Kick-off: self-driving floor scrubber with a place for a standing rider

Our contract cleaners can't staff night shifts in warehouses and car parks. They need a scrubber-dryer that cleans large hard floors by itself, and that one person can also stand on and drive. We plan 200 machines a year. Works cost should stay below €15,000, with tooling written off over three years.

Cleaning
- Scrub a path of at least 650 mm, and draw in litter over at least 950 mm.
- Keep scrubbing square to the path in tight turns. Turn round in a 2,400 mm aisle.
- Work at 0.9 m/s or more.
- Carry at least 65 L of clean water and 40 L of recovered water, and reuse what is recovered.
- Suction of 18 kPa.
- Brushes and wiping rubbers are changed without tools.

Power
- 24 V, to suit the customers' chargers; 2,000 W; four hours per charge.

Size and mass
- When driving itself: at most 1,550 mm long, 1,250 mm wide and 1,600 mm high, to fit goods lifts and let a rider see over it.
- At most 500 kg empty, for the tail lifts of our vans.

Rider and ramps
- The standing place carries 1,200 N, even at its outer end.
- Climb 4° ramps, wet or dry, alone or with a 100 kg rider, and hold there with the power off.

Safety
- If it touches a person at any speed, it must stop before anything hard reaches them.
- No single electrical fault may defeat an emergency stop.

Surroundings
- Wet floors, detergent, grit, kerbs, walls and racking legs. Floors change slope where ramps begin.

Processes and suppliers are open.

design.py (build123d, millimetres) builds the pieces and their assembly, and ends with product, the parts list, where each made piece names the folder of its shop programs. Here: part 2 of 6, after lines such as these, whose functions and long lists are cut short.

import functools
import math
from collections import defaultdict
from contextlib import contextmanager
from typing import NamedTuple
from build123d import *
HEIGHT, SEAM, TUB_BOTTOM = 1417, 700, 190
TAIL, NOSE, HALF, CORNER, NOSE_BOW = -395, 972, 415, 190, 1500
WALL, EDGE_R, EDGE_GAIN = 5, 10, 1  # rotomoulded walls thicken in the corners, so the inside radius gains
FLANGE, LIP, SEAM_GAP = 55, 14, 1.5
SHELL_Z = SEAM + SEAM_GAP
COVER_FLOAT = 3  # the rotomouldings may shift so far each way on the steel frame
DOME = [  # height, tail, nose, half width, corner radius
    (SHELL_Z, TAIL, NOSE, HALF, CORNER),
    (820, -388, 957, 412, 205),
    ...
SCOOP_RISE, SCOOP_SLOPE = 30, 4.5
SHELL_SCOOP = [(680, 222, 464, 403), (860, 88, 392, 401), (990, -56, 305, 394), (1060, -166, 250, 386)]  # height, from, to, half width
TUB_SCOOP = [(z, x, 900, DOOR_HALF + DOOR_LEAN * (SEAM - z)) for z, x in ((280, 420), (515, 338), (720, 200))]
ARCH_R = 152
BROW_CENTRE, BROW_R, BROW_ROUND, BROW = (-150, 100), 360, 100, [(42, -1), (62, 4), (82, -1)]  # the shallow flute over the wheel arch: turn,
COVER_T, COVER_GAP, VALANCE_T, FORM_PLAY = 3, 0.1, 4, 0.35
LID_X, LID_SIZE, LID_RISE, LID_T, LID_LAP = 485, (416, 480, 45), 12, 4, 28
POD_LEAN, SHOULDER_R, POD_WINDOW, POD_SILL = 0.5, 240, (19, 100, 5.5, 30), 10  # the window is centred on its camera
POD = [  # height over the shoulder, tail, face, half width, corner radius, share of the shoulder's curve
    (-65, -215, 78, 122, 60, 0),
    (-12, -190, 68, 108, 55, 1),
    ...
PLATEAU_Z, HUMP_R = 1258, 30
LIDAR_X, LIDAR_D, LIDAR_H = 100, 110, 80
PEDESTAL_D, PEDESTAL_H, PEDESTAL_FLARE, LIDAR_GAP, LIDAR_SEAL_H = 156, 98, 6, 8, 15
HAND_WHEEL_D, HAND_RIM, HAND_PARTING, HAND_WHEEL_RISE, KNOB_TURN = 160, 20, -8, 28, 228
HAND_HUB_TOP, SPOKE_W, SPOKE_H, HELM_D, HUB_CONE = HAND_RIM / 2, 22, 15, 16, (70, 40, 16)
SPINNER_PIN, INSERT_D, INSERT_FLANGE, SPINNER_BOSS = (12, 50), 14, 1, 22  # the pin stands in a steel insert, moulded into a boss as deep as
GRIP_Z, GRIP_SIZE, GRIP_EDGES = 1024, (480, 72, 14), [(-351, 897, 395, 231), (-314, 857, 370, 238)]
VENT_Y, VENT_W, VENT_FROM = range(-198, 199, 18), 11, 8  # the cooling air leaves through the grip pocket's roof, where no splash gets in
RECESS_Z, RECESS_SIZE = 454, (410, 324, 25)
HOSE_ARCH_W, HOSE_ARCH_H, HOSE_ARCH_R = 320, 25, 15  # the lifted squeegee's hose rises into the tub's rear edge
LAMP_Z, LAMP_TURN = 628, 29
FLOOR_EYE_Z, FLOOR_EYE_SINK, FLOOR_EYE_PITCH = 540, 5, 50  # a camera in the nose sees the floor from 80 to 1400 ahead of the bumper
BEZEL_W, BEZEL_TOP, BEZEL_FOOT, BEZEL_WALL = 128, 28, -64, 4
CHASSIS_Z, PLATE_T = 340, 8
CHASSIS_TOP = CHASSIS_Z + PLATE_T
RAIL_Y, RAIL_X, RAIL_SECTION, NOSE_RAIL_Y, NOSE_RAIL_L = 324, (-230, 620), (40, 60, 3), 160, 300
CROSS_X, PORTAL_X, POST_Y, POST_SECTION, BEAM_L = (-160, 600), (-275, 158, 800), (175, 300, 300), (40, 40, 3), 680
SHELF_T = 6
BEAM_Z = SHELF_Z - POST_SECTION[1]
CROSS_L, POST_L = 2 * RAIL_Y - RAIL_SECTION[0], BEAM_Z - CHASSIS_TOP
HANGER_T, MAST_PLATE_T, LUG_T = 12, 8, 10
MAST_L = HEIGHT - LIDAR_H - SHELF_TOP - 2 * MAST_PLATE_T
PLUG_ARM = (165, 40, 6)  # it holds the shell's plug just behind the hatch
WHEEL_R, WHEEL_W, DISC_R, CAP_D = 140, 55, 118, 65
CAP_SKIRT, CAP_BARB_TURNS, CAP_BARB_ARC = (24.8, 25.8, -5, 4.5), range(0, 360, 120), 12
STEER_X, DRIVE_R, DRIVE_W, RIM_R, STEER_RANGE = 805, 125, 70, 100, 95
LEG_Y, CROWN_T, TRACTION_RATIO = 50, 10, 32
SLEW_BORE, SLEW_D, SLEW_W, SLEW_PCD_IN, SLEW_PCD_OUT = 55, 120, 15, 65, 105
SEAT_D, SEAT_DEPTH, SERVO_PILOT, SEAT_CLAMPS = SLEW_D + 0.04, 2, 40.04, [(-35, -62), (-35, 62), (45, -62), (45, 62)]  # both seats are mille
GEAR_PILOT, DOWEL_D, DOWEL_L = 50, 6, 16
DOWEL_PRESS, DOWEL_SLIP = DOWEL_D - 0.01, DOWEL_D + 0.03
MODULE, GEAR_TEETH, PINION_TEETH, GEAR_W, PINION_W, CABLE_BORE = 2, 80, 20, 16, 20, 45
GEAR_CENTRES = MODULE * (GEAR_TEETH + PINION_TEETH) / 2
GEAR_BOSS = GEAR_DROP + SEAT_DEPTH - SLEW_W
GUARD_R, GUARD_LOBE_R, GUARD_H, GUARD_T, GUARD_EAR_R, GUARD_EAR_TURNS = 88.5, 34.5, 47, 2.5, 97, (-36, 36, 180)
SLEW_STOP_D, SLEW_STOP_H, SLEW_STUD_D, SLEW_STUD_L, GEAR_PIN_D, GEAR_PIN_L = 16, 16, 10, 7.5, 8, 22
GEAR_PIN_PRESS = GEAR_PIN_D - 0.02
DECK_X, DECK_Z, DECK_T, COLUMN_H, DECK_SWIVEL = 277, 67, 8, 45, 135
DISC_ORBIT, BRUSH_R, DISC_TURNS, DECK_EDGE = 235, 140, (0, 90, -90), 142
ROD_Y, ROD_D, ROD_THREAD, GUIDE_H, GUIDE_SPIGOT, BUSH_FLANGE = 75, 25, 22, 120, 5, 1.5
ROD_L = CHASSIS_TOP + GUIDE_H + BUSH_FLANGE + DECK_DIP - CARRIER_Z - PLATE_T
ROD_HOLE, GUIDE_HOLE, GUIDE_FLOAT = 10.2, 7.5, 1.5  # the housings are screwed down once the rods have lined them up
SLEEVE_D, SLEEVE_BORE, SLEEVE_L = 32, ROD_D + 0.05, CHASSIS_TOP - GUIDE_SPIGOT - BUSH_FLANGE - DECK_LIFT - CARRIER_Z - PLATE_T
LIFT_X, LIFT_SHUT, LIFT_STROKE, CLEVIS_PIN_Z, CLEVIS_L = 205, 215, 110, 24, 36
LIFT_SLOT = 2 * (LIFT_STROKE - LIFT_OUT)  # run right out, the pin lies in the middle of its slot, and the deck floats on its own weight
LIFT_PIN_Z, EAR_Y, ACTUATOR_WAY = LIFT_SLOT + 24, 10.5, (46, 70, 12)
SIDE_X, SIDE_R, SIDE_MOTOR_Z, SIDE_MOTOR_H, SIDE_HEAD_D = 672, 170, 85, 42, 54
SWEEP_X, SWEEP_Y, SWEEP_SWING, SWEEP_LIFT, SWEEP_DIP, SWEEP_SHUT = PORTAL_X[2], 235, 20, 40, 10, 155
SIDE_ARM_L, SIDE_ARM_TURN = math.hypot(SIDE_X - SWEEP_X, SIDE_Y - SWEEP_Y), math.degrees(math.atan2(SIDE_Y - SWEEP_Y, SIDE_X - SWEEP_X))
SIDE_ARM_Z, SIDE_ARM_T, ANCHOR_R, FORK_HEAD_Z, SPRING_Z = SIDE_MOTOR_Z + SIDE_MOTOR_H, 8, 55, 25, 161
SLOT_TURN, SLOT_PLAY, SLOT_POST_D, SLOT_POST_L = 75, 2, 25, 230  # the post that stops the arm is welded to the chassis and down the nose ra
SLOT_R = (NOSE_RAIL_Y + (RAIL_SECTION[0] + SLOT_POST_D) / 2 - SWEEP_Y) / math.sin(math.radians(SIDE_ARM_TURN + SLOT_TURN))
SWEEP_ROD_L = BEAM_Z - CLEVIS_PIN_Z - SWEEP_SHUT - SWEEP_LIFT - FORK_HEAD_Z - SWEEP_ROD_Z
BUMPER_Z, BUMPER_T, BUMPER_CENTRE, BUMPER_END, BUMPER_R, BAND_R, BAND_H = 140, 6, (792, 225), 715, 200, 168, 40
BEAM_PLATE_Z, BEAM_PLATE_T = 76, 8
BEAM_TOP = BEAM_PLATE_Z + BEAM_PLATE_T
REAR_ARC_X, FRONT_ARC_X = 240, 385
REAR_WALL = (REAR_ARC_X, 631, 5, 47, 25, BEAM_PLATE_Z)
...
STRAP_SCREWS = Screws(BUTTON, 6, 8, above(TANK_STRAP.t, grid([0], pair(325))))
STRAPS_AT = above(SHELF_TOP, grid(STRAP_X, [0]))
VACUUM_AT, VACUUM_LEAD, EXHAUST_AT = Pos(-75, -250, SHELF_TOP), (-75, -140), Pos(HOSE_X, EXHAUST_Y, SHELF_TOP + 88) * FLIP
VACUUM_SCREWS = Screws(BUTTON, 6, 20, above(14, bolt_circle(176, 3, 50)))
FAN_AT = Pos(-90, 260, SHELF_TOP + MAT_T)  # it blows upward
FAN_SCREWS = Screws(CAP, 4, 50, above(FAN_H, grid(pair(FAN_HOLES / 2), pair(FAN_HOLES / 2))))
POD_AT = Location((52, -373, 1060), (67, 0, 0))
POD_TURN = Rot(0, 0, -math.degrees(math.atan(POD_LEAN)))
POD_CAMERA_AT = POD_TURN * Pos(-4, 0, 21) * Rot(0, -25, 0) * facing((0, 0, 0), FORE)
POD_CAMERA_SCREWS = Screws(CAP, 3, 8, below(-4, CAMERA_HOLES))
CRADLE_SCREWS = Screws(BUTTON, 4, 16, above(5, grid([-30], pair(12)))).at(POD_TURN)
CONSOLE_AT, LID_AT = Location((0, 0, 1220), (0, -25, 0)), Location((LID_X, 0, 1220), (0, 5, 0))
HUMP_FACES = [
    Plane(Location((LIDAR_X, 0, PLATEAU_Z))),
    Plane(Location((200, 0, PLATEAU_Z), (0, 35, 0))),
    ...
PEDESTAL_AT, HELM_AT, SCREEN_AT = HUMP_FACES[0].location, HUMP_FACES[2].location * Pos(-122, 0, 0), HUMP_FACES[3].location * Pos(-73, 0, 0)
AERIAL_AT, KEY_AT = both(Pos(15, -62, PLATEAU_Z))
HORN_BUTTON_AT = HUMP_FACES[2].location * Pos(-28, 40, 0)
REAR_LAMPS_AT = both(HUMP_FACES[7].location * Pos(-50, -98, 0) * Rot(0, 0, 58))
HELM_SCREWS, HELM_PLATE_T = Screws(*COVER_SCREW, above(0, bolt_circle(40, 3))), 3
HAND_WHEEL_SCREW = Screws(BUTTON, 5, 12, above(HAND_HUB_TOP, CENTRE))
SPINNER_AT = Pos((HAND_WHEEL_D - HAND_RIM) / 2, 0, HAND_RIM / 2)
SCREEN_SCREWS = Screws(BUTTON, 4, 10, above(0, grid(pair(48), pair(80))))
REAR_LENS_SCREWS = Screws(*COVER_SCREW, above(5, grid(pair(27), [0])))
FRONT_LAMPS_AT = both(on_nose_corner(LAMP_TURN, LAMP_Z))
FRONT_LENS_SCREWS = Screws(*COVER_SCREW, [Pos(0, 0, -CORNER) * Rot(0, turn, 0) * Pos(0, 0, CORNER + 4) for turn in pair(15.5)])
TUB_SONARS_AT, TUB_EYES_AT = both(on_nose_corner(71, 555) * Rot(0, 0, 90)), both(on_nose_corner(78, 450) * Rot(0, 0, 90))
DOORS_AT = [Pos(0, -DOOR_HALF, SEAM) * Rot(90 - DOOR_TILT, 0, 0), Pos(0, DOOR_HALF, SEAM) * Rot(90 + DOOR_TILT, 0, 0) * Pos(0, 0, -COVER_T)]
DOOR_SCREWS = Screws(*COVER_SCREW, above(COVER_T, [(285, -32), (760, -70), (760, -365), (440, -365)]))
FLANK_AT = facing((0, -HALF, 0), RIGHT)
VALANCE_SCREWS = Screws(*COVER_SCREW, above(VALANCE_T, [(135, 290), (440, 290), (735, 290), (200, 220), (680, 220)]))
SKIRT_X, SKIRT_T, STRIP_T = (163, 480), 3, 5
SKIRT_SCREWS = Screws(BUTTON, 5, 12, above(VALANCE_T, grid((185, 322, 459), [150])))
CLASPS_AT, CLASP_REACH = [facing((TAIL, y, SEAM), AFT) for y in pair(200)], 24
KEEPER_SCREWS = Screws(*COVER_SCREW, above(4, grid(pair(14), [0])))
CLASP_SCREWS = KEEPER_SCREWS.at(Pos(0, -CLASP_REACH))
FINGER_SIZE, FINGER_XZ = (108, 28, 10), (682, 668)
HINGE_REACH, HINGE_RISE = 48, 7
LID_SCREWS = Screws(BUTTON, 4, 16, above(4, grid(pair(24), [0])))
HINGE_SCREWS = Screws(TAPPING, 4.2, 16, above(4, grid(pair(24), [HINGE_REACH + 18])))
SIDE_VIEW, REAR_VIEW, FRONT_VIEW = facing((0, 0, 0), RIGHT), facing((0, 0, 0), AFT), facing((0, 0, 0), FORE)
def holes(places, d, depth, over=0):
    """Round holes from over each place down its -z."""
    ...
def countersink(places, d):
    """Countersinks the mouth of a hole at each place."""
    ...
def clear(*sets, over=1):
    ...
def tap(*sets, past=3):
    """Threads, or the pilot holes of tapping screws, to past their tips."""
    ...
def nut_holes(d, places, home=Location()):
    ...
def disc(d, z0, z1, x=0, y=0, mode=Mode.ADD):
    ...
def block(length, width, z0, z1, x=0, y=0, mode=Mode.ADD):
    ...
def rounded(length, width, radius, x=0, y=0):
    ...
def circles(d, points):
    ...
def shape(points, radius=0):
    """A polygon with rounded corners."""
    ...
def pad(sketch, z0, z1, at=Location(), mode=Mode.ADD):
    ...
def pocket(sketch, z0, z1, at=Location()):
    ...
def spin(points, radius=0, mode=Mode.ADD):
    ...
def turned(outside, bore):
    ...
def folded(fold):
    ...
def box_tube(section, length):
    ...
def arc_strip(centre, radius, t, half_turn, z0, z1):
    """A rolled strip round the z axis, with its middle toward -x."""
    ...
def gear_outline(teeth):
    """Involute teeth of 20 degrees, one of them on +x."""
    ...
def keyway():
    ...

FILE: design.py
def slew_seat(reach):
    """The seats and holes that a plate needs for a slewing bearing, its gearmotor, its stops and their guard."""
    disc(92, 0, PLATE_T, mode=Mode.SUBTRACT)
    disc(SEAT_D, 0, SEAT_DEPTH, mode=Mode.SUBTRACT)
    holes([SERVO_AT], SERVO_PILOT, PLATE_T)
    countersink([FLIP], SEAT_D)
    countersink([SERVO_AT], SERVO_PILOT)
    holes(above(PLATE_T, SEAT_CLAMPS), 7, PLATE_T)
    holes(slew_stops(reach), SLEW_STUD_D, PLATE_T)
    tap(RING_SCREWS.at(RING_AT), GUARD_SCREWS)
    clear(SERVO_SCREWS)


def unit_screws(units):
    return [unit.screws.at(*unit.places) for unit in units.values()]


def twins(screws):
    return screws._replace(places=[twin for place in screws.places for twin in both(place)])


def inset_plan(inset):
    return plan(0, TAIL + inset, NOSE - inset, HALF - inset, CORNER - inset)


def spot(solid, place):
    """Where a ray down a place's z first meets a surface, facing out of it."""
    plane = Plane(place)
    hits = solid.find_intersection_points(Axis(plane.origin, plane.z_dir))
    point, normal = max(hits, key=lambda hit: hit[0].dot(plane.z_dir))
    return facing(point, normal, plane.x_dir - normal * plane.x_dir.dot(normal))


# ---------------------------------------------------------------- outer surfaces


def plan(z, rear, nose, half, radius):
    """The body seen from above: flat tail, straight flanks, bowed nose."""
    shoulder = nose - NOSE_BOW + math.sqrt(NOSE_BOW**2 - half**2)
    with BuildSketch(Plane.XY.offset(z)) as outline:
        with BuildLine():
            Polyline((shoulder, half), (rear, half), (rear, -half), (shoulder, -half))
            ThreePointArc((shoulder, -half), (nose, 0), (shoulder, half))
        make_face()
        fillet(outline.vertices(), radius)
    return outline.sketch


def ring(row):
    """Five points on each of a plan's eight edges, anticlockwise from the nose."""
    mid = Vector((row[1] + row[2]) / 2, 0, row[0])
    edges = sorted(plan(*row).edges(), key=lambda e: (math.atan2((e @ 0.5).Y, (e @ 0.5 - mid).X) + 0.01) % math.tau)
    return [[e @ (k / 4) for k in range(5)][:: 1 if (e @ 0 - mid).cross(e @ 1 - mid).Z > 0 else -1] for e in edges]


def lofted(rings, depth=0):
    """A smooth solid through the rings, or the one that lies depth inside it."""
    if depth:
        faces = lofted(rings).faces().filter_by(GeomType.PLANE, reverse=True)
        faces = [faces.sort_by(lambda f: f.distance_to(points[2]))[0] for points in rings[3]]
        sunk = [[[p - f.normal_at(p) * depth for p in points] for f, points in zip(faces, row)] for row in rings]
        for k, z in ((0, rings[0][0][0].Z), (-1, rings[-1][0][0].Z - depth)):
            sunk[k] = [[Vector(p.X, p.Y, z) for p in points] for points in sunk[k]]
        rings = [[points[:4] + [row[(k + 1) % 8][0]] for k, points in enumerate(row)] for row in sunk]
    sections = []
    for row in rings:
        runs = [Edge.make_spline(points) for points in row]
        ways = [runs[k - 1] % 1 if k % 2 else runs[k % 8] % 0 for k in range(9)]
        ends = [[way * (run.length / 4) for way in ways[k : k + 2]] for k, run in enumerate(runs)]
        sections.append(Wire([Edge.make_spline(p, e, parameters=[0, 1, 2, 3, 4], scale=False) for p, e in zip(row, ends)]))
    return Solid.make_loft(sections)


@functools.cache
def dome(depth):
    return lofted([ring(row) for row in DOME], depth)


def scoop(rows, depth):
    """The shallow valley that sweeps down the right flank."""
    run = SCOOP_RISE * SCOOP_SLOPE
    with BuildPart() as tool:
        for z, rear, front, half in rows:
            y = depth - half
            with BuildSketch(Plane.XY.offset(z)):
                Polygon((rear - run, y - SCOOP_RISE), (front + run, y - SCOOP_RISE), (front, y), (rear, y), align=None)
        loft()
    return tool.part


@functools.cache
def skin(depth):
    valley = scoop(SHELL_SCOOP, depth)
    return dome(depth).cut(valley, valley.mirror(Plane.XZ))


def pod(depth):
    """The camera pod: its face leans forward, and its foot follows the shoulder."""
    rings = [
        [[Vector(p.X + POD_LEAN * p.Y, p.Y, p.Z - wrap * p.Y**2 / (2 * SHOULDER_R)) for p in points] for points in ring(row)]
        for *row, wrap in POD
    ]
    return POD_AT * lofted(rings, depth)


@functools.cache
def panel_form(depth):
    return skin(depth - COVER_T - COVER_GAP) + pod(depth)


def hump(depth):
    """The console's ridge, with flats for the lidar, the hand wheel and the screen."""
    with BuildPart() as ridge:
        with Locations((0, 0, PLATEAU_Z - 100)):
            Box(900, 600, 200)
        for face in HUMP_FACES:
            split(bisect_by=face.offset(-HUMP_R), keep=Keep.BOTTOM)
        offset(amount=HUMP_R - depth)
    return ridge.part


@functools.cache
def console_form(depth):
    return dome(depth - COVER_T - COVER_GAP) + hump(depth)


def edge_round(depth):
    return EDGE_R - depth + EDGE_GAIN if depth else EDGE_R


def moulding(solid, depth, ends):
    """Rounds the edges of a rotomoulding's flat ends: outside at depth 0, else inside."""
    with BuildPart() as body:
        add(solid)
        faces = body.faces().filter_by(Plane.XY).sort_by(Axis.Z)
        fillet([edge for end in ends for edge in faces[end].edges()], edge_round(depth))
    return body.part


def brow(depth):
    with BuildPart() as tool:
        for turn, sink in BROW:
            with BuildSketch(Plane(FLANK_AT * Pos(*BROW_CENTRE) * Rot(0, 0, turn) * Pos(BROW_R, 0, BROW_ROUND - sink) * Rot(90, 0, 0))):
                Circle(BROW_ROUND + depth)
        loft()
    return tool.part


def tub_body(depth):
    valley, flute = scoop(TUB_SCOOP, depth), brow(depth)
    with BuildPart() as body:
        pad(inset_plan(depth), TUB_BOTTOM + depth, SEAM - depth)
        for hollow in (valley, flute):
            add([hollow, hollow.mirror(Plane.XZ)], mode=Mode.SUBTRACT)
    return moulding(body.part, depth, (0, -1))


def shell_body(depth):
    return moulding(skin(depth).split(Plane.XY.offset(SHELL_Z + depth)) if depth else skin(0), depth, (0,))


@functools.cache
def panel_screws():
    points = [(184, -316), (370, -316), (4, -148), (208, -66), (-224, 68), (38, 126)]
    return Screws(*COVER_SCREW, [spot(panel_form(0), POD_AT * Pos(*p)) for p in points])


@functools.cache
def console_screws():
    points = [(x, side * y) for x, y in ((-325, 178), (-200, 178), (60, 150), (180, 140)) for side in (-1, 1)]
    return Screws(*COVER_SCREW, [spot(console_form(0), CONSOLE_AT * Pos(*p)) for p in points])


@functools.cache
def flank_sonar_at():
    return spot(panel_form(0), facing((308, 0, 742), RIGHT))


@functools.cache
def shell_sonars_at():
    return [spot(dome(0), facing((0, 0, 925), FORE)), *both(spot(dome(0), facing((0, -185, 810), AFT, UP)))]


@functools.cache
def stops_at():
    """On the left shoulders, at the rear and at the front."""
    return [spot(dome(0), facing((-100, 150, 1000), (-0.7, 0.7, 0.1))), spot(dome(0), facing((690, 180, 930), (0.6, 0.8, 0.1)))]


@functools.cache
def hinge_at():
    """On the lid's left edge."""
    return spot(dome(-LID_RISE), Pos(440, 202, 0)) * Pos(0, 0, FORM_PLAY)


@functools.cache
def hinge_pad_screws():
    seats = [spot(dome(0), hinge_at() * Pos(x, HINGE_REACH + 14)) for x in pair(12)]  # from inside the shell
    return Screws(TAPPING, 4.2, 16, [seat * Pos(0, 0, -WALL - COVER_GAP) * FLIP for seat in seats])


@functools.cache
def keepers_at():
    return [spot(dome(0), place * Pos(0, CLASP_REACH)) for place in CLASPS_AT]


def tub_nuts():
    flanks = twins(DOOR_SCREWS.at(DOORS_AT[0])).under(COVER_T) + twins(VALANCE_SCREWS.at(FLANK_AT)).under(VALANCE_T)
    return flanks + FRONT_LENS_SCREWS.at(*FRONT_LAMPS_AT).under(4) + CLASP_SCREWS.at(*CLASPS_AT).under(4) + BEZEL_SCREWS.at(BEZEL_AT).under(COVER_T)


@functools.cache
def shell_nuts():
    flush = [Location(spot(dome(0), place).position, place.orientation) for place in twins(CRADLE_SCREWS.at(POD_AT)).places + KEEPER_SCREWS.at(*keepers_at()).places]
    flush += twins(panel_screws()).under(COVER_T) + console_screws().under(COVER_T)
    return [place * Pos(0, 0, -0.3) for place in flush]


def console_nuts():
    return REAR_LENS_SCREWS.at(*REAR_LAMPS_AT).under(5)


def door_opening():
    return shape([(298, 640), (372, 515), (436, 343), (750, 343), (750, 640)], 12)  # the battery passes it


def finger_opening():
    return rounded(*FINGER_SIZE, *FINGER_XZ)


def wheel_arch():
    return circles(2 * ARCH_R, [(0, WHEEL_R)])


def rear_recess():
    return rounded(*RECESS_SIZE, 0, RECESS_Z)


def hose_arch():
    return rounded(HOSE_ARCH_W, 2 * HOSE_ARCH_H, HOSE_ARCH_R, 0, TUB_BOTTOM)


def bezel_outline(lap, ears=0):
    return rounded(BEZEL_W + 2 * (lap + ears), BEZEL_TOP - BEZEL_FOOT + 2 * lap, 8 + lap, 0, (BEZEL_TOP + BEZEL_FOOT) / 2)


def nose_windows():
    return rounded(260, 36, 12, 0, CHASSIS_TOP + 66) + rounded(104, 34, 12, 0, LAMP_Z) + Pos(0, FLOOR_EYE_Z) * bezel_outline(0.5)  # for lidar and cameras


def lid_outline(inset=0):
    length, width, radius = LID_SIZE
    return rounded(length - 2 * inset, width - 2 * inset, radius - inset)


def console_opening():
    return rounded(460, 236, 50, -50, 0)


def grip_opening():
    with BuildSketch() as opening:  # routed from above, so its long edges are bevelled
        add(plan(0, *GRIP_EDGES[0]) - plan(0, *GRIP_EDGES[1]))
        Rectangle(-2 * TAIL, GRIP_SIZE[0], mode=Mode.INTERSECT)
        fillet(opening.vertices().filter_by(lambda v: abs(v.Y) > GRIP_SIZE[0] / 2 - 1), 9)
    return opening.sketch


def panel_outline():
    with BuildSketch() as outline:
        with BuildLine():
            rear = Spline((-266, 68), (-106, -78), (36, -198), (160, -330))
            foot = Line(rear @ 1, (394, -330))
            front = Spline(foot @ 1, (330, -202), (226, -58), (50, 142))
            Spline(front @ 1, (-140, 128), rear @ 0)
        make_face()
        fillet(outline.vertices(), 10)
    return outline.sketch


def pod_window():
    return POD_TURN * rounded(*POD_WINDOW)


def console_outline():
    half = [(-352, 195), (-250, 200), (-60, 168), (240, 150)]
    return shape(half + [(x, -y) for x, y in half[::-1]], 30)


def screen_opening():
    return rounded(84, 146, 8)


def lidar_opening():
    return circles(LIDAR_D + 2 * LIDAR_GAP + 4, CENTRE)


# ---------------------------------------------------------------- covers


def make_tub():
    with BuildPart() as tub:
        add(tub_body(0))
        add(tub_body(WALL), mode=Mode.SUBTRACT)
        pocket(inset_plan(FLANGE), SEAM - 20, SEAM + 1)
        pocket(inset_plan(LIP), TUB_BOTTOM - 1, TUB_BOTTOM + 20)
        pocket(door_opening() + finger_opening() + wheel_arch(), -HALF - 1, HALF + 1, SIDE_VIEW)
        pocket(rear_recess() + hose_arch(), 0, 1 - TAIL, REAR_VIEW)
        pocket(nose_windows(), 0, NOSE + 1, FRONT_VIEW)
        holes(TUB_SONARS_AT + TUB_EYES_AT, 20, 10, 1)
        holes(FRONT_LAMPS_AT, 12, 10, 1)
        holes(TUB_BUSHES_AT, TUB_BUSH[0] + 2 * COVER_FLOAT, 1, WALL + 1)
        holes(SHELL_KNOBS_AT, 6 + 2 * COVER_FLOAT, SHELF_T + WALL + 1)
        nut_holes(4, tub_nuts())
    return tub.part


def make_shell():
    with BuildPart() as shell:
        add(shell_body(0))
        add(shell_body(WALL), mode=Mode.SUBTRACT)
        pocket(inset_plan(FLANGE), SEAM, SEAM + 20)
        pocket(lid_outline(LID_LAP), -100, 20, LID_AT)
        pocket(console_opening(), 1070, PLATEAU_Z)
        pocket(grip_opening(), 900, PLATEAU_Z)
        holes(shell_sonars_at(), 20, 10, 1)
        holes(both(flank_sonar_at()) + both(POD_AT * Pos(-75, 10, 0)), 24, 14, 3)  # leads of the panels' sensors
        holes(stops_at(), 22.5, 10, 1)  # IEC 60947 mounting hole
        holes(REAR_LAMPS_AT, 20, 45)
        holes(SHELL_KNOBS_AT, 9, 22)
        holes(TUB_BUSHES_AT, TUB_BUSH[2] + 2 * COVER_FLOAT, 0, 16)  # the bushes' heads locate it
        nut_holes(4, shell_nuts())
        clear(hinge_pad_screws())
    return shell.part


@functools.cache
def make_right_panel():
    home = POD_AT.inverse()
    with BuildPart() as panel:
        pad(panel_outline(), -170, 100)
        add(home * panel_form(0), mode=Mode.INTERSECT)
        add(home * panel_form(COVER_T), mode=Mode.SUBTRACT)
        pocket(pod_window(), POD_SILL, 100)
        holes([home * flank_sonar_at()], 20, 5, 1)
        clear(panel_screws().at(home))
    return panel.part


def make_left_panel():
    with BuildPart() as panel:
        mirror(make_right_panel(), Plane.XZ)
    return panel.part


def make_console():
    home = CONSOLE_AT.inverse()
    with BuildPart() as console:
        pad(console_outline(), -170, 100)
        add(home * console_form(0), mode=Mode.INTERSECT)
        add(home * console_form(COVER_T), mode=Mode.SUBTRACT)
        pocket(lidar_opening(), -6, 1, home * PEDESTAL_AT)
        pocket(screen_opening(), -6, 1, home * SCREEN_AT)
        holes([home * HELM_AT], HELM_D + 4, 5, 1)
        holes([home * KEY_AT, home * HORN_BUTTON_AT], 16.5, 5, 1)
        holes([home * place for place in (AERIAL_AT, *REAR_LAMPS_AT)], 12, 5, 1)
        clear(HELM_SCREWS.at(home * HELM_AT), SCREEN_SCREWS.at(home * SCREEN_AT))
        clear(console_screws().at(home))
        nut_holes(4, console_nuts(), home)
    return console.part


def make_helm_plate():
    with BuildPart() as plate:  # spreads a hand's weight over the console
        pad(rounded(110, 140, 12) - circles(HELM_D + 4, CENTRE), 0, HELM_PLATE_T)
        clear(HELM_SCREWS, over=HELM_PLATE_T)
    return plate.part


def make_lid():
    home = LID_AT.inverse()
    with BuildPart() as lid:
        pad(lid_outline(), -100, 50)
        add(home * dome(-LID_RISE), mode=Mode.INTERSECT)
        add(home * dome(LID_T - LID_RISE), mode=Mode.SUBTRACT)
        clear(LID_SCREWS.at(home * hinge_at()))
    return lid.part


def make_lid_seal():
    home = LID_AT.inverse()
    with BuildPart() as seal:  # its hollow lip is drawn solid, as squeezed from 10 to 8
        pad(lid_outline(4) - lid_outline(18), -100, 50)
        add(home * dome(LID_T - LID_RISE), mode=Mode.INTERSECT)
        add(home * dome(0), mode=Mode.SUBTRACT)
    return seal.part


def make_hinge_pad():
    with BuildPart() as wedge:
        pad(rounded(76, 24, 5, 0, HINGE_REACH + 16), -40, 0)
        add(hinge_at().inverse() * dome(-COVER_GAP), mode=Mode.SUBTRACT)
        tap(HINGE_SCREWS, hinge_pad_screws().within(hinge_at()), past=2)
    return wedge.part


def make_door():
    with BuildPart() as door:
        with BuildSketch() as outline:
            with BuildLine():
                sweep_line = ThreePointArc((232, -12), (345, -185), (416, -382))
                Polyline(sweep_line @ 1, (778, -382), (778, -12), (741, -12), (741, -50), (624, -50), (624, -12), sweep_line @ 0)
            make_face()
            fillet(outline.vertices(), 6)
        extrude(amount=COVER_T, dir=UP)
        clear(DOOR_SCREWS)
    return door.part


def make_valance():
    with BuildPart() as valance:
        pad(shape([(99, 135), (665, 135), (722, 196), (762, 196), (762, 312), (99, 312)], 6), 0, VALANCE_T)
        pocket(wheel_arch(), 0, VALANCE_T)
        clear(VALANCE_SCREWS, SKIRT_SCREWS)
    return valance.part


def make_side_skirt():
    with BuildPart() as skirt:
        pad(rounded(SKIRT_X[1] - SKIRT_X[0], 158, 6, sum(SKIRT_X) / 2, 86), 0, SKIRT_T)
        clear(SKIRT_SCREWS)
    return skirt.part


def make_skirt_strip():
    with BuildPart() as strip:
        pad(rounded(SKIRT_X[1] - SKIRT_X[0], 24, 3, sum(SKIRT_X) / 2, 150), 0, STRIP_T)
        tap(SKIRT_SCREWS.at(Pos(0, 0, SKIRT_T + STRIP_T)))
    return strip.part


def pedestal_core():
    r, bore, roof = PEDESTAL_D / 2 - COVER_T, LIDAR_D / 2 + LIDAR_GAP, PEDESTAL_H - COVER_T
    with BuildPart() as core:
        spin([(0, 0), (r + PEDESTAL_FLARE - 1, 0), (r, PEDESTAL_FLARE), (r - 2, roof), (bore + 0.1, roof), (bore, PEDESTAL_H), (0, PEDESTAL_H)])
        fillet(core.edges().filter_by(GeomType.CIRCLE).sort_by(SortBy.RADIUS)[-3:-1], 5)
    return core.part


def make_pedestal():
    r = PEDESTAL_D / 2
    with BuildPart() as pedestal:
        spin([(0, 0), (r + PEDESTAL_FLARE, 0), (r, PEDESTAL_FLARE + 1), (r - 2, PEDESTAL_H), (0, PEDESTAL_H)])
        fillet(pedestal.edges().filter_by(GeomType.CIRCLE).sort_by(Axis.Z)[1:], 8)
        add(pedestal_core(), mode=Mode.SUBTRACT)
    return pedestal.part


def hand_rim(inset):
    """The rim as an upturned channel, or the room inside it."""
    r, half = (HAND_WHEEL_D - HAND_RIM) / 2, HAND_RIM / 2 - inset
    with BuildPart() as rim:
        spin([(r - half, HAND_PARTING), (r + half, HAND_PARTING), (r + half - 0.5, half), (r - half + 0.5, half)])
        fillet(rim.edges().group_by(Axis.Z)[-1], 5 - inset)
    return rim.part.rotate(Axis.Z, 60)


def spokes(start, end, inset):
    with BuildSketch(Plane.XY.offset(HAND_PARTING)) as outline:
        with PolarLocations((start + end) / 2, 3):
            Rectangle(end - start, SPOKE_W - 2 * inset)
    return outline.sketch


def spinner_boss(draft):
    with BuildPart() as boss:
        with Locations((SPINNER_AT.position.X, 0, HAND_PARTING)):
            Cone(SPINNER_BOSS / 2 + draft, SPINNER_BOSS / 2 - draft, HAND_HUB_TOP - HAND_PARTING, align=ON_BASE)
    return boss.part


def insert_body():
    with BuildPart() as body:  # its knurl is left off
        with Locations(FLIP):
            Cone(INSERT_D / 2, INSERT_D / 2 - 0.3, HAND_HUB_TOP - HAND_PARTING, align=ON_BASE)
    return body.part


def hand_wheel_core():
    roof = HAND_HUB_TOP - COVER_T
    with BuildPart() as core:
        add(hand_rim(COVER_T))
        spin([(12, HAND_PARTING), (23, HAND_PARTING), (22, roof), (12.3, roof)])
        for turn in range(0, 180, 30):  # ribs of the hub
            extrude(Pos(0, 0, roof) * Rot(180, 0, turn + 15) * rounded(50, 2.6, 0.5), roof - HAND_PARTING, taper=1, mode=Mode.SUBTRACT)
        extrude(spokes(26, HAND_WHEEL_D / 2 - HAND_RIM, COVER_T), SPOKE_H - COVER_T, taper=3)
        extrude(Pos(0, 0, -20) * (circles(HELM_D + 0.55, CENTRE) - rounded(4, 16, 1, HELM_D / 2 + 0.8)), roof + 20, taper=0.6)  # for a shaft with a flat
        add(spinner_boss(-0.3), mode=Mode.SUBTRACT)
    return core.part


def make_hand_wheel():
    with BuildPart() as wheel:
        add(hand_rim(0))
        spin([(0, -20), (11.7, -20), (12, HAND_PARTING), (26, HAND_PARTING), (25, HAND_HUB_TOP - 0.5), (23, HAND_HUB_TOP), (0, HAND_HUB_TOP)])
        extrude(spokes(20, HAND_WHEEL_D / 2 - HAND_RIM + 4, 0), SPOKE_H, taper=3)
        add(spinner_boss(0.3))
        add(hand_wheel_core(), mode=Mode.SUBTRACT)
        clear(HAND_WHEEL_SCREW)
        add(SPINNER_AT * insert_body(), mode=Mode.SUBTRACT)
    return wheel.part


def make_spinner():
    d, length = SPINNER_PIN
    with BuildPart() as knob:
        disc(44, 32, 58)
        fillet(knob.edges().filter_by(GeomType.CIRCLE), 11)
        spin([(0, 0), (9.5, 0), (8.5, 10), (8.5, 26), (11, 33), (0, 33)])
        disc(d + 0.4, 0, 58, mode=Mode.SUBTRACT)
        disc(1.5 * d + 1, length - 0.7, 58, mode=Mode.SUBTRACT)
    return knob.part


def make_hub_cone():
    top, bottom, high = HUB_CONE
    with BuildPart() as cone:
        spin([(12.2, 0), (top / 2, 0), (top / 2, -2), (bottom / 2, -high), (12.2, -high)])
    return cone.part


def grip_tray(inset):
    length, width, radius = GRIP_SIZE
    with BuildPart() as tray:
        extrude(Pos(0, 0, 110) * FLIP * rounded(length + 12 - 2 * inset, width + 16 - 2 * inset, radius + 5 - inset), 110 - inset, taper=1.5)
    return tray.part


def make_grip_pocket():
    with BuildPart() as liner:
        add(grip_tray(0))
        add(grip_tray(COVER_T), mode=Mode.SUBTRACT)
        add(GRIP_AT.inverse() * dome(WALL + COVER_FLOAT + 2), mode=Mode.INTERSECT)
        notch = shape([(-VENT_W / 2, VENT_FROM), (VENT_W / 2, VENT_FROM), (VENT_W / 2 + 1.5, 60), (-VENT_W / 2 - 1.5, 60)])
        pocket(Sketch() + [Pos(y, 0) * notch for y in VENT_Y], -GRIP_SIZE[1], 0, SIDE_VIEW)
        clear(GRIP_SCREWS)
    return liner.part


def make_front_lens():
    with BuildPart() as lens:
        for half_turn, half_width, rise, mode in ((18, 15, 7, Mode.ADD), (13, 12, 5, Mode.SUBTRACT)):
            section = Plane.YZ * shape([(-half_width, CORNER), (half_width, CORNER), (half_width - 2, CORNER + rise), (2 - half_width, CORNER + rise)])
            revolve(Pos(0, 0, -CORNER) * Rot(0, -half_turn, 0) * section, Axis((0, 0, -CORNER), LEFT), 2 * half_turn, mode=mode)
        holes(FRONT_LENS_SCREWS.places, 9, 0, 5)
        clear(FRONT_LENS_SCREWS)
    return lens.part


def make_rear_lens():
    with BuildPart() as lens:
        pad(rounded(70, 32, 9), 0, 7)
        fillet(lens.edges().group_by(Axis.Z)[-1], 2)
        pocket(rounded(40, 26, 6), 0, 5)
        holes(REAR_LENS_SCREWS.places, 9, 0, 5)
        clear(REAR_LENS_SCREWS)
    return lens.part


def pod_mask():
    """The pale frame that the pod's window shows round the camera."""
    with BuildPart() as mask:
        pad(rounded(130, 64, 5, 0, -4) - rounded(81, 21, 9), 17, 19.5, POD_CAMERA_AT)
        pad(rounded(36, 64, 5, 8), -12, 4, POD_TURN)
        add(POD_AT.inverse() * pod(COVER_T + 1), mode=Mode.INTERSECT)
    return mask.part


@functools.cache
def make_right_cradle():
    with BuildPart() as cradle:
        pad(rounded(44, 64, 5, -18), -12, 5, POD_TURN)
        pad(rounded(62, 32, 3, 0, -7), -4, 0, POD_CAMERA_AT)
        add(pod_mask())
        add(POD_AT.inverse() * dome(-COVER_GAP), mode=Mode.SUBTRACT)
        clear(CRADLE_SCREWS, POD_CAMERA_SCREWS.at(POD_CAMERA_AT))
    return cradle.part


def make_left_cradle():
    with BuildPart() as cradle:
        mirror(make_right_cradle(), Plane.XZ)
    return cradle.part


def bezel_wedge(inset):
    """The floor camera's niche, whose back is the camera's seat; or the room in it."""
    with BuildPart() as wedge:
        pad(bezel_outline(-inset), -40, COVER_T + inset)
        split(bisect_by=Plane(FLOOR_CAMERA_AT).offset(inset - BEZEL_WALL))
        split(bisect_by=Plane(Pos(0, BEZEL_FOOT, -8) * Rot(-20, 0, 0)).offset(inset))
    return wedge.part


def make_camera_bezel():
    home = BEZEL_AT.inverse()
    with BuildPart() as bezel:
        pad(bezel_outline(5, 16), -WALL, COVER_T)
        pocket(inset_plan(0), TUB_BOTTOM, SEAM, home)
        add(bezel_wedge(0))
        pad(inset_plan(-COVER_T), TUB_BOTTOM, SEAM, home, Mode.INTERSECT)
        add(bezel_wedge(BEZEL_WALL), mode=Mode.SUBTRACT)
        clear(BEZEL_SCREWS, POD_CAMERA_SCREWS.at(FLOOR_CAMERA_AT))
        holes([FLOOR_LEAD_AT], 12, BEZEL_WALL + 1)
    return bezel.part


def make_hub_cap():
    inside, outside, foot, roof = CAP_SKIRT
    with BuildPart() as cap:
        skirt = [(inside, roof), (inside, foot), (25.6, foot), (outside, -4), (outside, roof), (27, roof), (27, 0)]  # thin and free up to the roof, it gives behind each barb
        spin([*skirt, (CAP_D / 2, 0), (CAP_D / 2, 4), (CAP_D / 2 - 4, 7), (0, 7), (0, roof)])
        barb = Plane.XZ * shape([(25.6, foot), (26.5, -3.4), (26.5, -3), (25.1, -2.2)])
        for turn in CAP_BARB_TURNS:
            revolve(Rot(0, 0, turn) * barb, Axis.Z, CAP_BARB_ARC)
    return cap.part

# ---------------------------------------------------------------- frame


def make_chassis_plate():
    home = CHASSIS_AT.inverse()
    with BuildPart() as plate:
        pad(plan(0, STEP_X + STEP_RISE, 945, 375, 160), 0, PLATE_T)
        pocket(circles(SLEW_PCD_OUT + 8, CENTRE) + circles(70, [(GEAR_CENTRES, 0)]), PLATE_T, 2 * PLATE_T, home * STEER_AT)
        pocket(rounded(100, 84, 12, DECK_X + GEAR_CENTRES + 8), 0, PLATE_T)  # the swivel motor rises through it
        pocket(circles(HOSE_HOLE, CHASSIS_WAYS) + circles(GROMMET_D, LEAD_WAYS + BRAKE_WAYS) + rounded(*CHASSIS_SLOT), 0, PLATE_T)
        pocket(rounded(*ACTUATOR_WAY, LIFT_X), 0, PLATE_T)  # the lift ears and their pin rise into it
        holes(above(PLATE_T, grid((SWING_X, HOIST_X), [0])) + [home * place for place in STOP_POSTS_AT], 12, PLATE_T)
        holes([home * place for place in GUIDES_AT + SWEEP_GUIDES_AT], 40 + GUIDE_FLOAT, PLATE_T)
        holes([home * BATTERY_AT * place for place in above(0, BATTERY_STUDS)], 8, PLATE_T)
        sets = [GUIDE_SCREWS.at(*GUIDES_AT, *SWEEP_GUIDES_AT), TOWER_SCREWS.at(TOWER_AT), BATTERY_SCREWS.at(BATTERY_AT), PANEL_SCREWS]
        sets += [STEERING_SCREWS.at(STEER_AT), BUMPER_ARM_SCREWS.at(*BUMPER_ARMS_AT), *unit_screws(CHASSIS_UNITS)]
        tap(*[screws.at(home) for screws in sets])
    return plate.part


def make_side_rail():
    with BuildPart() as rail:
        box_tube(RAIL_SECTION, RAIL_X[1] - RAIL_X[0])
    return rail.part


def make_nose_rail():
    with BuildPart() as rail:
        box_tube(RAIL_SECTION, NOSE_RAIL_L)
    return rail.part


def make_cross_member():
    with BuildPart() as member:
        box_tube(RAIL_SECTION, CROSS_L)
        holes([facing((0, -RAIL_SECTION[1] / 2, CROSS_L / 2), RIGHT)], 5, 4)  # vent
    return member.part


def make_post():
    with BuildPart() as post:
        box_tube(POST_SECTION, POST_L)
        nut_holes(6, BULKHEAD_SCREWS.at(BULKHEAD_AT).under(BULKHEAD_T), Pos(PORTAL_X[0], POST_Y[0], CHASSIS_TOP).inverse())
    return post.part


def beam_at(x):
    return facing((x, -BEAM_L / 2, BEAM_Z + POST_SECTION[1] / 2), LEFT)


def beam_nuts():
    return SHELF_SCREWS.under(SHELF_T) + STAND_SCREWS.at(STAND_AT).under(COMPUTER_STAND.t + SHELF_T)


def make_shelf_beam():
    with BuildPart() as beam:
        box_tube(POST_SECTION, BEAM_L)
        nut_holes(6, beam_nuts(), beam_at(PORTAL_X[0]).inverse())
        hangers = SWEEP_CLEVIS_SCREWS.at(*SWEEP_CLEVISES_AT).within(beam_at(SWEEP_X))
        clear(hangers)
        holes(hangers.places, 12, -10, POST_SECTION[1])  # heads and driver pass the upper wall
    return beam.part


def make_wheel_hanger():
    top = CHASSIS_Z - WHEEL_R
    with BuildPart() as hanger:
        pad(shape([(-56, -30), (56, -30), (95, top - 60), (95, top), (-95, top), (-95, top - 60)], 8), 0, HANGER_T)
        holes([Pos(0, 0, HANGER_T)], 20, HANGER_T)
        clear(BRAKE_SCREWS.at(Pos(0, 0, 4 + HANGER_T)))
    return hanger.part


def make_platform_lug():
    with BuildPart() as lug:
        pad(shape([(-15, -15), (30, -15), (110, 10), (110, STEP_RISE), (-15, STEP_RISE)], 5), 0, LUG_T)
        holes([Pos(0, 0, LUG_T)], 10, LUG_T)
    return lug.part


def make_platform():
    with BuildPart() as platform:
        folded(PLATFORM)
        holes([facing((0, STEP_HALF, (STEP_TAIL - STEP_L) / 2), LEFT)], 12.3, 2 * STEP_HALF)
        holes([facing((STEP_RISE, y, z), FORE) for y, z in grid((-140, -80, -20), (90, 140)) + grid([-20], (-60, -10, 40))], 14, STEP_T)  # drain holes
        tap(*[screws.within(PLATFORM_AT) for screws in unit_screws(PLATFORM_UNITS)])
    return platform.part


def make_shelf():
    home = SHELF_AT.inverse()
    with BuildPart() as shelf:  # it roofs the battery, the drives and the board: its openings all lie behind them
        pad(inset_plan(25), 0, SHELF_T)
        pocket(circles(HOSE_HOLE, SHELF_WAYS) + circles(GROMMET_D, [VACUUM_LEAD, TRAY_DRAIN]) + rounded(*SHELF_SLOT), 0, SHELF_T)
        holes([home * place for place in (PICK_UP_AT, FEED_AT)], 50, 0, SHELF_T)
        holes([home * place for place in DRAINS_AT], 72, 0, SHELF_T)
        pocket(rounded(*ACTUATOR_WAY, HOIST_X), 0, SHELF_T)
        holes([home * FAN_AT], FAN_BORE, MAT_T + SHELF_T)
        holes([home * place for place in SHELL_KNOBS_AT], 6 + 2 * COVER_FLOAT, SHELF_T)
        clear(SHELF_SCREWS.at(home), STAND_SCREWS.at(home * STAND_AT))
        sets = [STRAP_SCREWS.at(*STRAPS_AT), TANK_STOP_SCREW.at(*TANK_STOPS_AT), VACUUM_SCREWS.at(VACUUM_AT), MAST_SCREWS.at(MAST_AT)]
        sets += [NOSE_BRACKET_SCREWS.at(NOSE_BRACKET_AT), TUB_SCREW.at(*TUB_BUSHES_AT), TOWER_SCREWS.at(HOIST_TOWER_AT), STAY_SCREW.at(*STAYS_AT), FAN_SCREWS.at(FAN_AT)]
        tap(*[screws.at(home) for screws in sets])
    return shelf.part


def make_bulkhead():
    with BuildPart() as wall:
        pad(rounded(2 * POST_Y[0] + POST_SECTION[0], 256, 14), 0, BULKHEAD_T)  # comes out through the rear recess
        pocket(circles(HOSE_HOLE, DRAIN_ENDS), 0, BULKHEAD_T)
        pocket(circles(GROMMET_D, [PEDAL_LEAD]), 0, BULKHEAD_T)  # the pedal's lead
        clear(BULKHEAD_SCREWS)
        tap(*[screws.within(BULKHEAD_AT) for screws in [*unit_screws(BULKHEAD_UNITS), CATCH.screws.at(*CATCH.places)]])
        holes([BULKHEAD_AT.inverse() * unit.places[0] for unit in BULKHEAD_UNITS.values()], 44, BULKHEAD_T)
    return wall.part


def make_drive_panel():
    home = DRIVE_PANEL_AT.inverse()
    with BuildPart() as panel:
        folded(DRIVE_PANEL)
        clear(PANEL_SCREWS.at(home))
        tap(*[screws.at(home) for screws in unit_screws(PANEL_UNITS)])
        tap(BOARD_SCREWS.at(home * BOARD_AT), past=10)
    return panel.part


def make_filter_panel():
    with BuildPart() as panel:
        folded(FILTER_PANEL)
        clear(PANEL_SCREWS.within(FILTER_PANEL_AT), FILTER_SCREWS.at(FILTER_AT).within(FILTER_PANEL_AT))
    return panel.part


def make_computer_stand():
    with BuildPart() as stand:
        folded(COMPUTER_STAND)
        clear(STAND_SCREWS, GRIP_SCREWS.at(GRIP_AT).within(STAND_AT))
        tap(*[screws.within(STAND_AT) for screws in unit_screws(STAND_UNITS)])
    return stand.part


def make_handle_stay():
    with BuildPart() as stay:
        folded(HANDLE_STAY)
        clear(STAY_SCREW, GRIP_SCREWS.at(GRIP_AT).within(STAYS_AT[0]))
    return stay.part


def make_camera_bracket():
    with BuildPart() as bracket:
        folded(CAMERA_BRACKET)
        clear(NOSE_BRACKET_SCREWS, NOSE_CAMERA_SCREWS.at(NOSE_CAMERA_AT).within(NOSE_BRACKET_AT))
    return bracket.part


def make_mast_foot():
    with BuildPart() as foot:
        pad(rounded(100, 140, 8, -19, 27), 0, MAST_PLATE_T)
        clear(MAST_SCREWS)
    return foot.part


def make_mast_tube():
    with BuildPart() as tube:
        box_tube(POST_SECTION, MAST_L)
        holes([MAST_LEAD_AT], GROMMET_D, 4)  # the lidar's lead leaves here
    return tube.part


def make_mast_head():
    with BuildPart() as head:
        pad(circles(LIDAR_D - 2, CENTRE) - circles(24, CENTRE), 0, MAST_PLATE_T)
        clear(LIDAR_SCREWS.at(Pos(0, 0, MAST_PLATE_T)))
    return head.part


def make_plug_arm():
    length, width, t = PLUG_ARM
    with BuildPart() as arm:
        block(length, width, 0, t, length / 2)
        tap(SHELL_PLUG.screws.at(*SHELL_PLUG.places).within(PLUG_ARM_AT))
    return arm.part


# ---------------------------------------------------------------- running gear


def make_stub_axle():
    with BuildPart() as axle:
        turned(*STUB_AXLE)
        tap(AXLE_SCREW, WHEEL_SCREW, past=15)
    return axle.part


def make_bearing_spacer():
    with BuildPart() as spacer:
        turned(*BEARING_SPACER)
    return spacer.part


def make_steering_plate():
    with BuildPart() as plate:  # unwelded, so its seats stay true; the wheel's load presses it against the chassis
        pad(rounded(2 * NOSE_RAIL_Y - RAIL_SECTION[0] - 12, 180, 12), 0, PLATE_T)
        slew_seat(STEER_RANGE)
        clear(STEERING_SCREWS)
    return plate.part


def make_ring_gear():
    with BuildPart() as gear:
        turned(*RING_GEAR)
        pad(gear_outline(GEAR_TEETH), -5, GEAR_BOSS + 7, mode=Mode.INTERSECT)
        clear(FORK_SCREWS)
        holes(below(0, DOWELS), DOWEL_SLIP, GEAR_BOSS)
        holes([GEAR_PIN_AT * FLIP], GEAR_PIN_PRESS, GEAR_W)
    return gear.part


def make_pinion():
    with BuildPart() as pinion:
        turned(*PINION)
        pad(gear_outline(PINION_TEETH), -1, PINION_W + 1, mode=Mode.INTERSECT)
        keyway()
    return pinion.part


def guard_cup(inset):
    with BuildPart() as cup:
        for x, r in ((0, GUARD_R), (GEAR_CENTRES, GUARD_LOBE_R)):
            with Locations((x, 0, inset - GUARD_H)):
                Cone(r - inset - 1, r - inset, GUARD_H - inset, align=ON_BASE)
    return cup.part


def guard_core():
    with BuildPart() as core:
        add(guard_cup(GUARD_T))
        for x, r in ((0, GEAR_R - 2), (GEAR_CENTRES, 13)):  # the fork's crown and the pinion's washer pass the floor
            with Locations((x, 0, -GUARD_H)):
                Cone(r, r + 0.1, GUARD_T, align=ON_BASE)
    return core.part


def make_gear_guard():
    with BuildPart() as guard:
        add(guard_cup(0))
        for turn in GUARD_EAR_TURNS:
            extrude(Rot(0, 0, turn) * FLIP * rounded(30, 18, 8, GUARD_EAR_R - 7), GUARD_T, taper=2)
        add(guard_core(), mode=Mode.SUBTRACT)
        clear(GUARD_SCREWS)
    return guard.part


def make_fork_crown():
    with BuildPart() as crown:
        pad(circles(154, CENTRE) - circles(GEAR_PILOT + 0.3, CENTRE) - circles(DOWEL_PRESS, DOWELS), 0, CROWN_T)
        clear(FORK_SCREWS)
    return crown.part


def make_fork_leg():
    top = CROWN_AT.position.Z - DRIVE_R
    with BuildPart() as leg:
        with BuildSketch():
            Circle(82)
            Polygon((-80, 17), (80, 17), (62, top - 22), (44, top), (-44, top), (-62, top - 22), align=None)
            Circle(55.2, mode=Mode.SUBTRACT)  # pilots the wheel drive
            with Locations((0, top - 32)):
                Circle(17, mode=Mode.SUBTRACT)  # its leads
        extrude(amount=HANGER_T)
        clear(REDUCER_SCREWS.at(Pos(0, 0, -LEG_Y)))
    return leg.part


# ---------------------------------------------------------------- scrub deck and its lift


def deck_outline(edge):
    with BuildSketch() as outline:
        add(shape([(place.position.X, place.position.Y) for place in DISCS_AT]))
        offset(amount=edge)
    return outline.sketch


def make_deck_plate():
    with BuildPart() as plate:
        pad(deck_outline(DECK_EDGE), 0, DECK_T)
        holes(DISCS_AT, 40.2, DECK_T)
        holes(NOZZLES_AT, 12, DECK_T)
        holes(above(DECK_T, CENTRE), 16, DECK_T)  # drains the column
        holes(above(DECK_T, DOWELS), DOWEL_PRESS, DECK_T)
        clear(COLUMN_SCREWS)
        tap(DISC_MOTOR_SCREWS.at(*DISCS_AT), MANIFOLD.screws.at(*MANIFOLD.places))
    return plate.part


def make_deck_column():
    with BuildPart() as column:
        turned(*DECK_COLUMN)
        clear(COLUMN_SCREWS)
        holes(COLUMN_LEADS_AT, 15, 19, 1)
        holes(below(0, DOWELS), DOWEL_PRESS, COLUMN_H)
    return column.part


def make_brush_hub():
    with BuildPart() as hub:
        turned(*BRUSH_HUB)
        keyway()
        holes(MAGNETS_AT, 6, PINION_W)
    return hub.part


def make_carrier_plate():
    with BuildPart() as plate:
        pad(shape([(-108, -45), (-25, -100), (25, -100), (140, -35), (140, 35), (25, 100), (-25, 100), (-108, 45)], 15), 0, PLATE_T)
        slew_seat(DECK_SWIVEL)
        holes(ROD_SCREWS.places, ROD_HOLE, PLATE_T)
        tap(EAR_SCREWS.at(*EARS_AT).within(CARRIER_AT))
    return plate.part


def make_lift_ear():
    with BuildPart() as ear:
        folded(LIFT_EAR)
        with BuildSketch(Plane.XZ):
            with Locations((0, LIFT_PIN_Z - LIFT_SLOT / 2)):
                SlotCenterToCenter(LIFT_SLOT - 0.5, 14.6, rotation=90)
        extrude(amount=LIFT_EAR.t, both=True, mode=Mode.SUBTRACT)
        clear(EAR_SCREWS)
    return ear.part


def tapped_rod(length, thread):
    with BuildPart() as rod:  # from shafting that is sold hardened, ground and chromed
        disc(ROD_D, 0, length)
        chamfer(rod.edges().filter_by(GeomType.CIRCLE), ROD_CHAMFER)
        for end in (FLIP, Pos(0, 0, length)):
            holes([end], thread, ROD_THREAD)
            holes([end], 0.85 * thread, ROD_THREAD + 5)
    return rod.part


def make_guide_rod():
    return tapped_rod(ROD_L, 10)


def make_stop_sleeve():
    with BuildPart() as sleeve:
        disc(SLEEVE_D, 0, SLEEVE_L)
        disc(SLEEVE_BORE, 0, SLEEVE_L, mode=Mode.SUBTRACT)
    return sleeve.part


def make_guide_housing():
    with BuildPart() as housing:
        turned(*GUIDE_HOUSING)
        holes(GUIDE_SCREWS.places, GUIDE_HOLE, 10)
    return housing.part


def make_lift_tower():
    with BuildPart() as tower:
        folded(LIFT_TOWER)
        clear(TOWER_SCREWS, TOWER_CLEVIS_SCREWS)
    return tower.part


def make_clevis():
    with BuildPart() as clevis:
        pad(shape(CLEVIS), -CLEVIS_L / 2, CLEVIS_L / 2, Plane.YZ.location)
        holes([facing((0, 20, CLEVIS_PIN_Z), LEFT)], 10.2, 40)
        countersink(both(facing((0, 16.5, CLEVIS_PIN_Z), LEFT)), 10.2)
        holes(below(0, CLEVIS_HOLES), 6, 10)
    return clevis.part


# ---------------------------------------------------------------- side brush arms and bumper


def make_side_brush_arm():
    play = math.degrees(SLOT_PLAY / SLOT_R)
    track = Edge.make_circle(SLOT_R, start_angle=SLOT_TURN - SWEEP_SWING + play, end_angle=SLOT_TURN - play)
    with BuildPart() as arm:
        with BuildSketch() as outline:
            add(shape([(0, 0), *[tuple(track @ end)[:2] for end in (0, 1)]]))
            offset(amount=30)
            add(circles(SIDE_HEAD_D, [(SIDE_ARM_L, 0)]))
            Rectangle(SIDE_ARM_L, 36, align=(Align.MIN, Align.CENTER))
            SlotArc(track, SLOT_POST_D + 2 * SLOT_PLAY, mode=Mode.SUBTRACT)  # its ends stop the swing
        extrude(outline.sketch, SIDE_ARM_T, dir=UP)
        holes(above(SIDE_ARM_T, CENTRE), 26, SIDE_ARM_T)  # the pin's head
        holes([ARM_ANCHOR_AT], 5, SIDE_ARM_T)
        clear(SIDE_MOTOR_SCREWS.at(SIDE_MOTOR_AT))
        tap(SWEEP_HUB_SCREWS.at(Pos(0, 0, SIDE_ARM_T)))
    return arm.part


def make_sweep_rod():
    return tapped_rod(SWEEP_ROD_L, 12)


def make_sweep_hub():
    with BuildPart() as hub:
        turned(*SWEEP_HUB)
        clear(SWEEP_HUB_SCREWS)
    return hub.part


def make_slot_post():
    with BuildPart() as post:
        disc(SLOT_POST_D, 0, SLOT_POST_L)
    return post.part


def bumper_outline(radius):
    """The nose of the bumper at a corner radius, cut off at its rear ends."""
    with BuildSketch() as outline:
        with Locations((-200, 0)):
            RectangleRounded(400 + 2 * radius, 2 * (BUMPER_CENTRE[1] + radius), radius)
        split(bisect_by=Plane.YZ.offset(BUMPER_END - BUMPER_CENTRE[0]))
    return outline.sketch


def make_bumper_plate():
    with BuildPart() as plate:
        pad(bumper_outline(BUMPER_R - 16) - bumper_outline(112) - circles(296, [(STEER_X - BUMPER_CENTRE[0], 0)]), 0, BUMPER_T)
        clear(BUMPER_SCREWS.at(*BUMPER_ARMS_AT).within(BUMPER_AT))
        for arm in SWEEPS_AT:  # the side brushes rise past its ends
            pocket(rounded(2 * SIDE_ARM_L, 64, 5), 0, SWEEP_LIFT, BUMPER_AT.inverse() * arm)
        holes([BUMPER_AT.inverse() * place for place in WHISKERS_AT], 5, 0, BUMPER_T)
        holes([BUMPER_AT.inverse() * place for place in BUMPER_ANCHORS_AT], 5, BUMPER_T)
    return plate.part


def make_bumper_band():
    with BuildPart() as band:
        folded(BUMPER_BAND)
    return band.part


def make_bumper_arm():
    with BuildPart() as arm:
        folded(BUMPER_ARM)
        clear(BUMPER_ARM_SCREWS)
        tap(BUMPER_SCREWS)
    return arm.part


# ---------------------------------------------------------------- squeegee


def make_pivot_block():
    length, width, height = BLOCK_SIZE
    with BuildPart() as pivot:
        block(length, width, -height / 2, height / 2, BLOCK_X)
        swing, tilt = above(height / 2, CENTRE) + below(-height / 2, CENTRE), both(facing((TILT_X - SWING_X, width / 2, TILT_Z - BLOCK_Z), LEFT))
        for mouths, d, depth in ((swing, 16.1, height), (tilt, 12.1, width)):
            holes(mouths[:1], d, depth)
            countersink(mouths, d)
    return pivot.part


def make_squeegee_arm():
    foot, tail = BEAM_TOP + FOOT_T + (ARM_Y + ARM_T) * math.tan(math.radians(ROLL)), ROLL_X - 28  # its lower edge stops the beam's roll
    with BuildPart() as arm:
        upper = [(TILT_X + 17, TILT_Z + 17), (-42, 316), (-132, 220), (tail, 124)]
        lower = [(tail, foot), (ROLL_X + 32, foot), (-102, 186), (-26, 284), (TILT_X + 17, TILT_Z - 16)]
        pad(shape(upper + lower, 6), 0, ARM_T)
        holes(above(ARM_T, [(TILT_X, TILT_Z), (HOIST_X, ROPE_Z)]), 12.2, ARM_T)
    return arm.part


def make_roll_block():
    length, width, height = ROLL_BLOCK
    with BuildPart() as bar:
        block(length, width, -height / 2, height / 2)
        holes([facing((length / 2, 0, 0), FORE)], 12.2, length)
    return bar.part


def make_roll_lug():
    foot = BEAM_TOP + FOOT_T - ROLL_Z
    with BuildPart() as lug:
        pad(shape([(-17, foot), (17, foot), (17, 6), (8, 15), (-8, 15), (-17, 6)]), 0, FOOT_T)
        holes(above(FOOT_T, CENTRE), 12.2, FOOT_T)
    return lug.part


def make_castor_lug():
    with BuildPart() as lug:
        pad(rounded(100, 36, 16, 32) - circles(10.5, CENTRE), 0, BEAM_PLATE_T)
        clear(CASTOR_LUG_SCREWS)
    return lug.part

def make_arm_foot():
    x, y = KNOB_XY
    half = [(ROLL_X + 38, 40), (x + 22, y + 24), (x - 16, y + 24), (x - 16, y - 40), (-340, 50)]
    with BuildPart() as foot:
        pad(shape(half + [(u, -v) for u, v in half[::-1]], 8), 0, FOOT_T)
        for side in pair(y):
            pocket(rounded(40, 9, 4.4, x - 15.5, side), 0, FOOT_T)  # open slots: the beam breaks away when it snags
    return foot.part


def make_beam_plate():
    with BuildPart() as plate:
        with BuildSketch():
            with Locations((REAR_ARC_X, 0)):
                Circle(REAR_BAND[1])
            with Locations((FRONT_ARC_X, 0)):
                Circle(FRONT_BLADE[1], mode=Mode.SUBTRACT)
            Rectangle(1000, 924, mode=Mode.INTERSECT)
        extrude(amount=BEAM_PLATE_T)
        home = BEAM_PLATE_AT.inverse()
        holes([home * ELBOW_AT], ELBOW_D + DIP_PLAY, BEAM_PLATE_T)
        holes([home * place for place in ROLLERS_AT] + both(Pos(*KNOB_XY, BEAM_PLATE_T)), 8, BEAM_PLATE_T)
        tap(ELBOW_SCREWS.at(home * ELBOW_AT), CASTOR_LUG_SCREWS.at(*CASTOR_LUGS_AT).at(home))
    return plate.part


def squeegee_strip(sizes, cut, screws, turn=0):
    with BuildPart() as strip:
        arc_strip(*sizes)
        cut(screws.within(Pos(sizes[0], 0, 0) * Rot(0, 0, turn)))
    return strip.part


def make_rear_wall():
    return squeegee_strip(REAR_WALL, tap, REAR_BAND_SCREWS)


def make_front_wall():
    return squeegee_strip(FRONT_WALL, tap, FRONT_BAND_SCREWS)


def make_rear_band():
    return squeegee_strip(REAR_BAND, clear, REAR_BAND_SCREWS, REAR_BAND_TURN)


def make_band_end():
    return squeegee_strip(BAND_END, clear, REAR_BAND_SCREWS, BAND_END_TURN)


def make_front_band():
    return squeegee_strip(FRONT_BAND, clear, FRONT_BAND_SCREWS)


def make_rear_blade():
    return squeegee_strip(REAR_BLADE, clear, REAR_BAND_SCREWS)


def make_front_blade():
    with BuildPart() as blade:
        add(squeegee_strip(FRONT_BLADE, clear, FRONT_BAND_SCREWS))
        with Locations(*[on_arc(0, FRONT_BLADE[1], turn, 0) for turn in NOTCH_TURNS]):
            Box(NOTCH[0], 2 * NOTCH[1], 12, mode=Mode.SUBTRACT)
    return blade.part


def make_suction_elbow():
    with BuildPart() as elbow:
        pad(rounded(46, 84, 16) - circles(ELBOW_BORE, CENTRE), 0, 5)
        mouth = circles(ELBOW_D, CENTRE) - circles(ELBOW_BORE, CENTRE)  # tail for a 38 mm hose
        pad(mouth, -DIP_L, 0)
        chamfer(elbow.faces().sort_by(Axis.Z)[0].outer_wire().edges(), LEAD_IN)
        revolve(Pos(0, 0, 5) * mouth, Axis((ELBOW_R, 0, 5), LEFT), ELBOW_TURN)
        pad(mouth, 0, 35, ELBOW_TAIL_AT)
        clear(ELBOW_SCREWS)
    return elbow.part


def make_guard_roller():
    with BuildPart() as roller:
        turned(*GUARD_ROLLER)
    return roller.part


def make_roller_post():
    with BuildPart() as post:
        turned(*ROLLER_POST)
    return post.part


# ---------------------------------------------------------------- tanks and board


def tank_plan(size):
    """Flutes down the long sides stiffen them; the two tanks nest round the wide neck."""
    (length, width), front, dirty = size, TANK_FRONT - TANK_X, size == DIRTY_SIZE
    rear, half, (deep, wide) = front - length, width / 2, MAST_NOTCH
    neck = WIDE_NECK_AT.position - (DIRTY_AT if dirty else CLEAN_AT).position
    tail = [(rear, -half)] if dirty else [(rear, wide + deep - half), (rear + deep, wide - half), (rear + deep, -half)]
    plain = shape([(front, -half), (front, half), (rear, half), *tail], 35)
    with BuildSketch() as outline:
        add(plain)
        with Locations(*[(x, y) for x, y in grid(FLUTE_X[::2] if dirty else FLUTE_X, pair(half + 28)) if math.hypot(x - neck.X, y - neck.Y) > LOBE_R]):
            Circle(40, mode=Mode.SUBTRACT)
        with Locations((neck.X, neck.Y)):
            Circle(LOBE_R, mode=Mode.ADD if dirty else Mode.SUBTRACT)
        on_sides = outline.vertices().filter_by(lambda v: abs(abs(v.Y) - half) < 1)
        fillet(on_sides.filter_by(lambda v: min(v.distance_to(smooth) for smooth in plain.vertices()) > 1), 20)
    return outline.sketch


def tank_tie(depth):
    """Two cones that meet on the parting plane."""
    mouth, waist = [d / 2 + depth for d in TIE_D]
    reach, end = DIRTY_SIZE[1], 2 * mouth - waist
    with BuildPart() as tie:
        spin([(0, -reach), (end, -reach), (waist, 0), (end, reach), (0, reach)])
    return tie.part
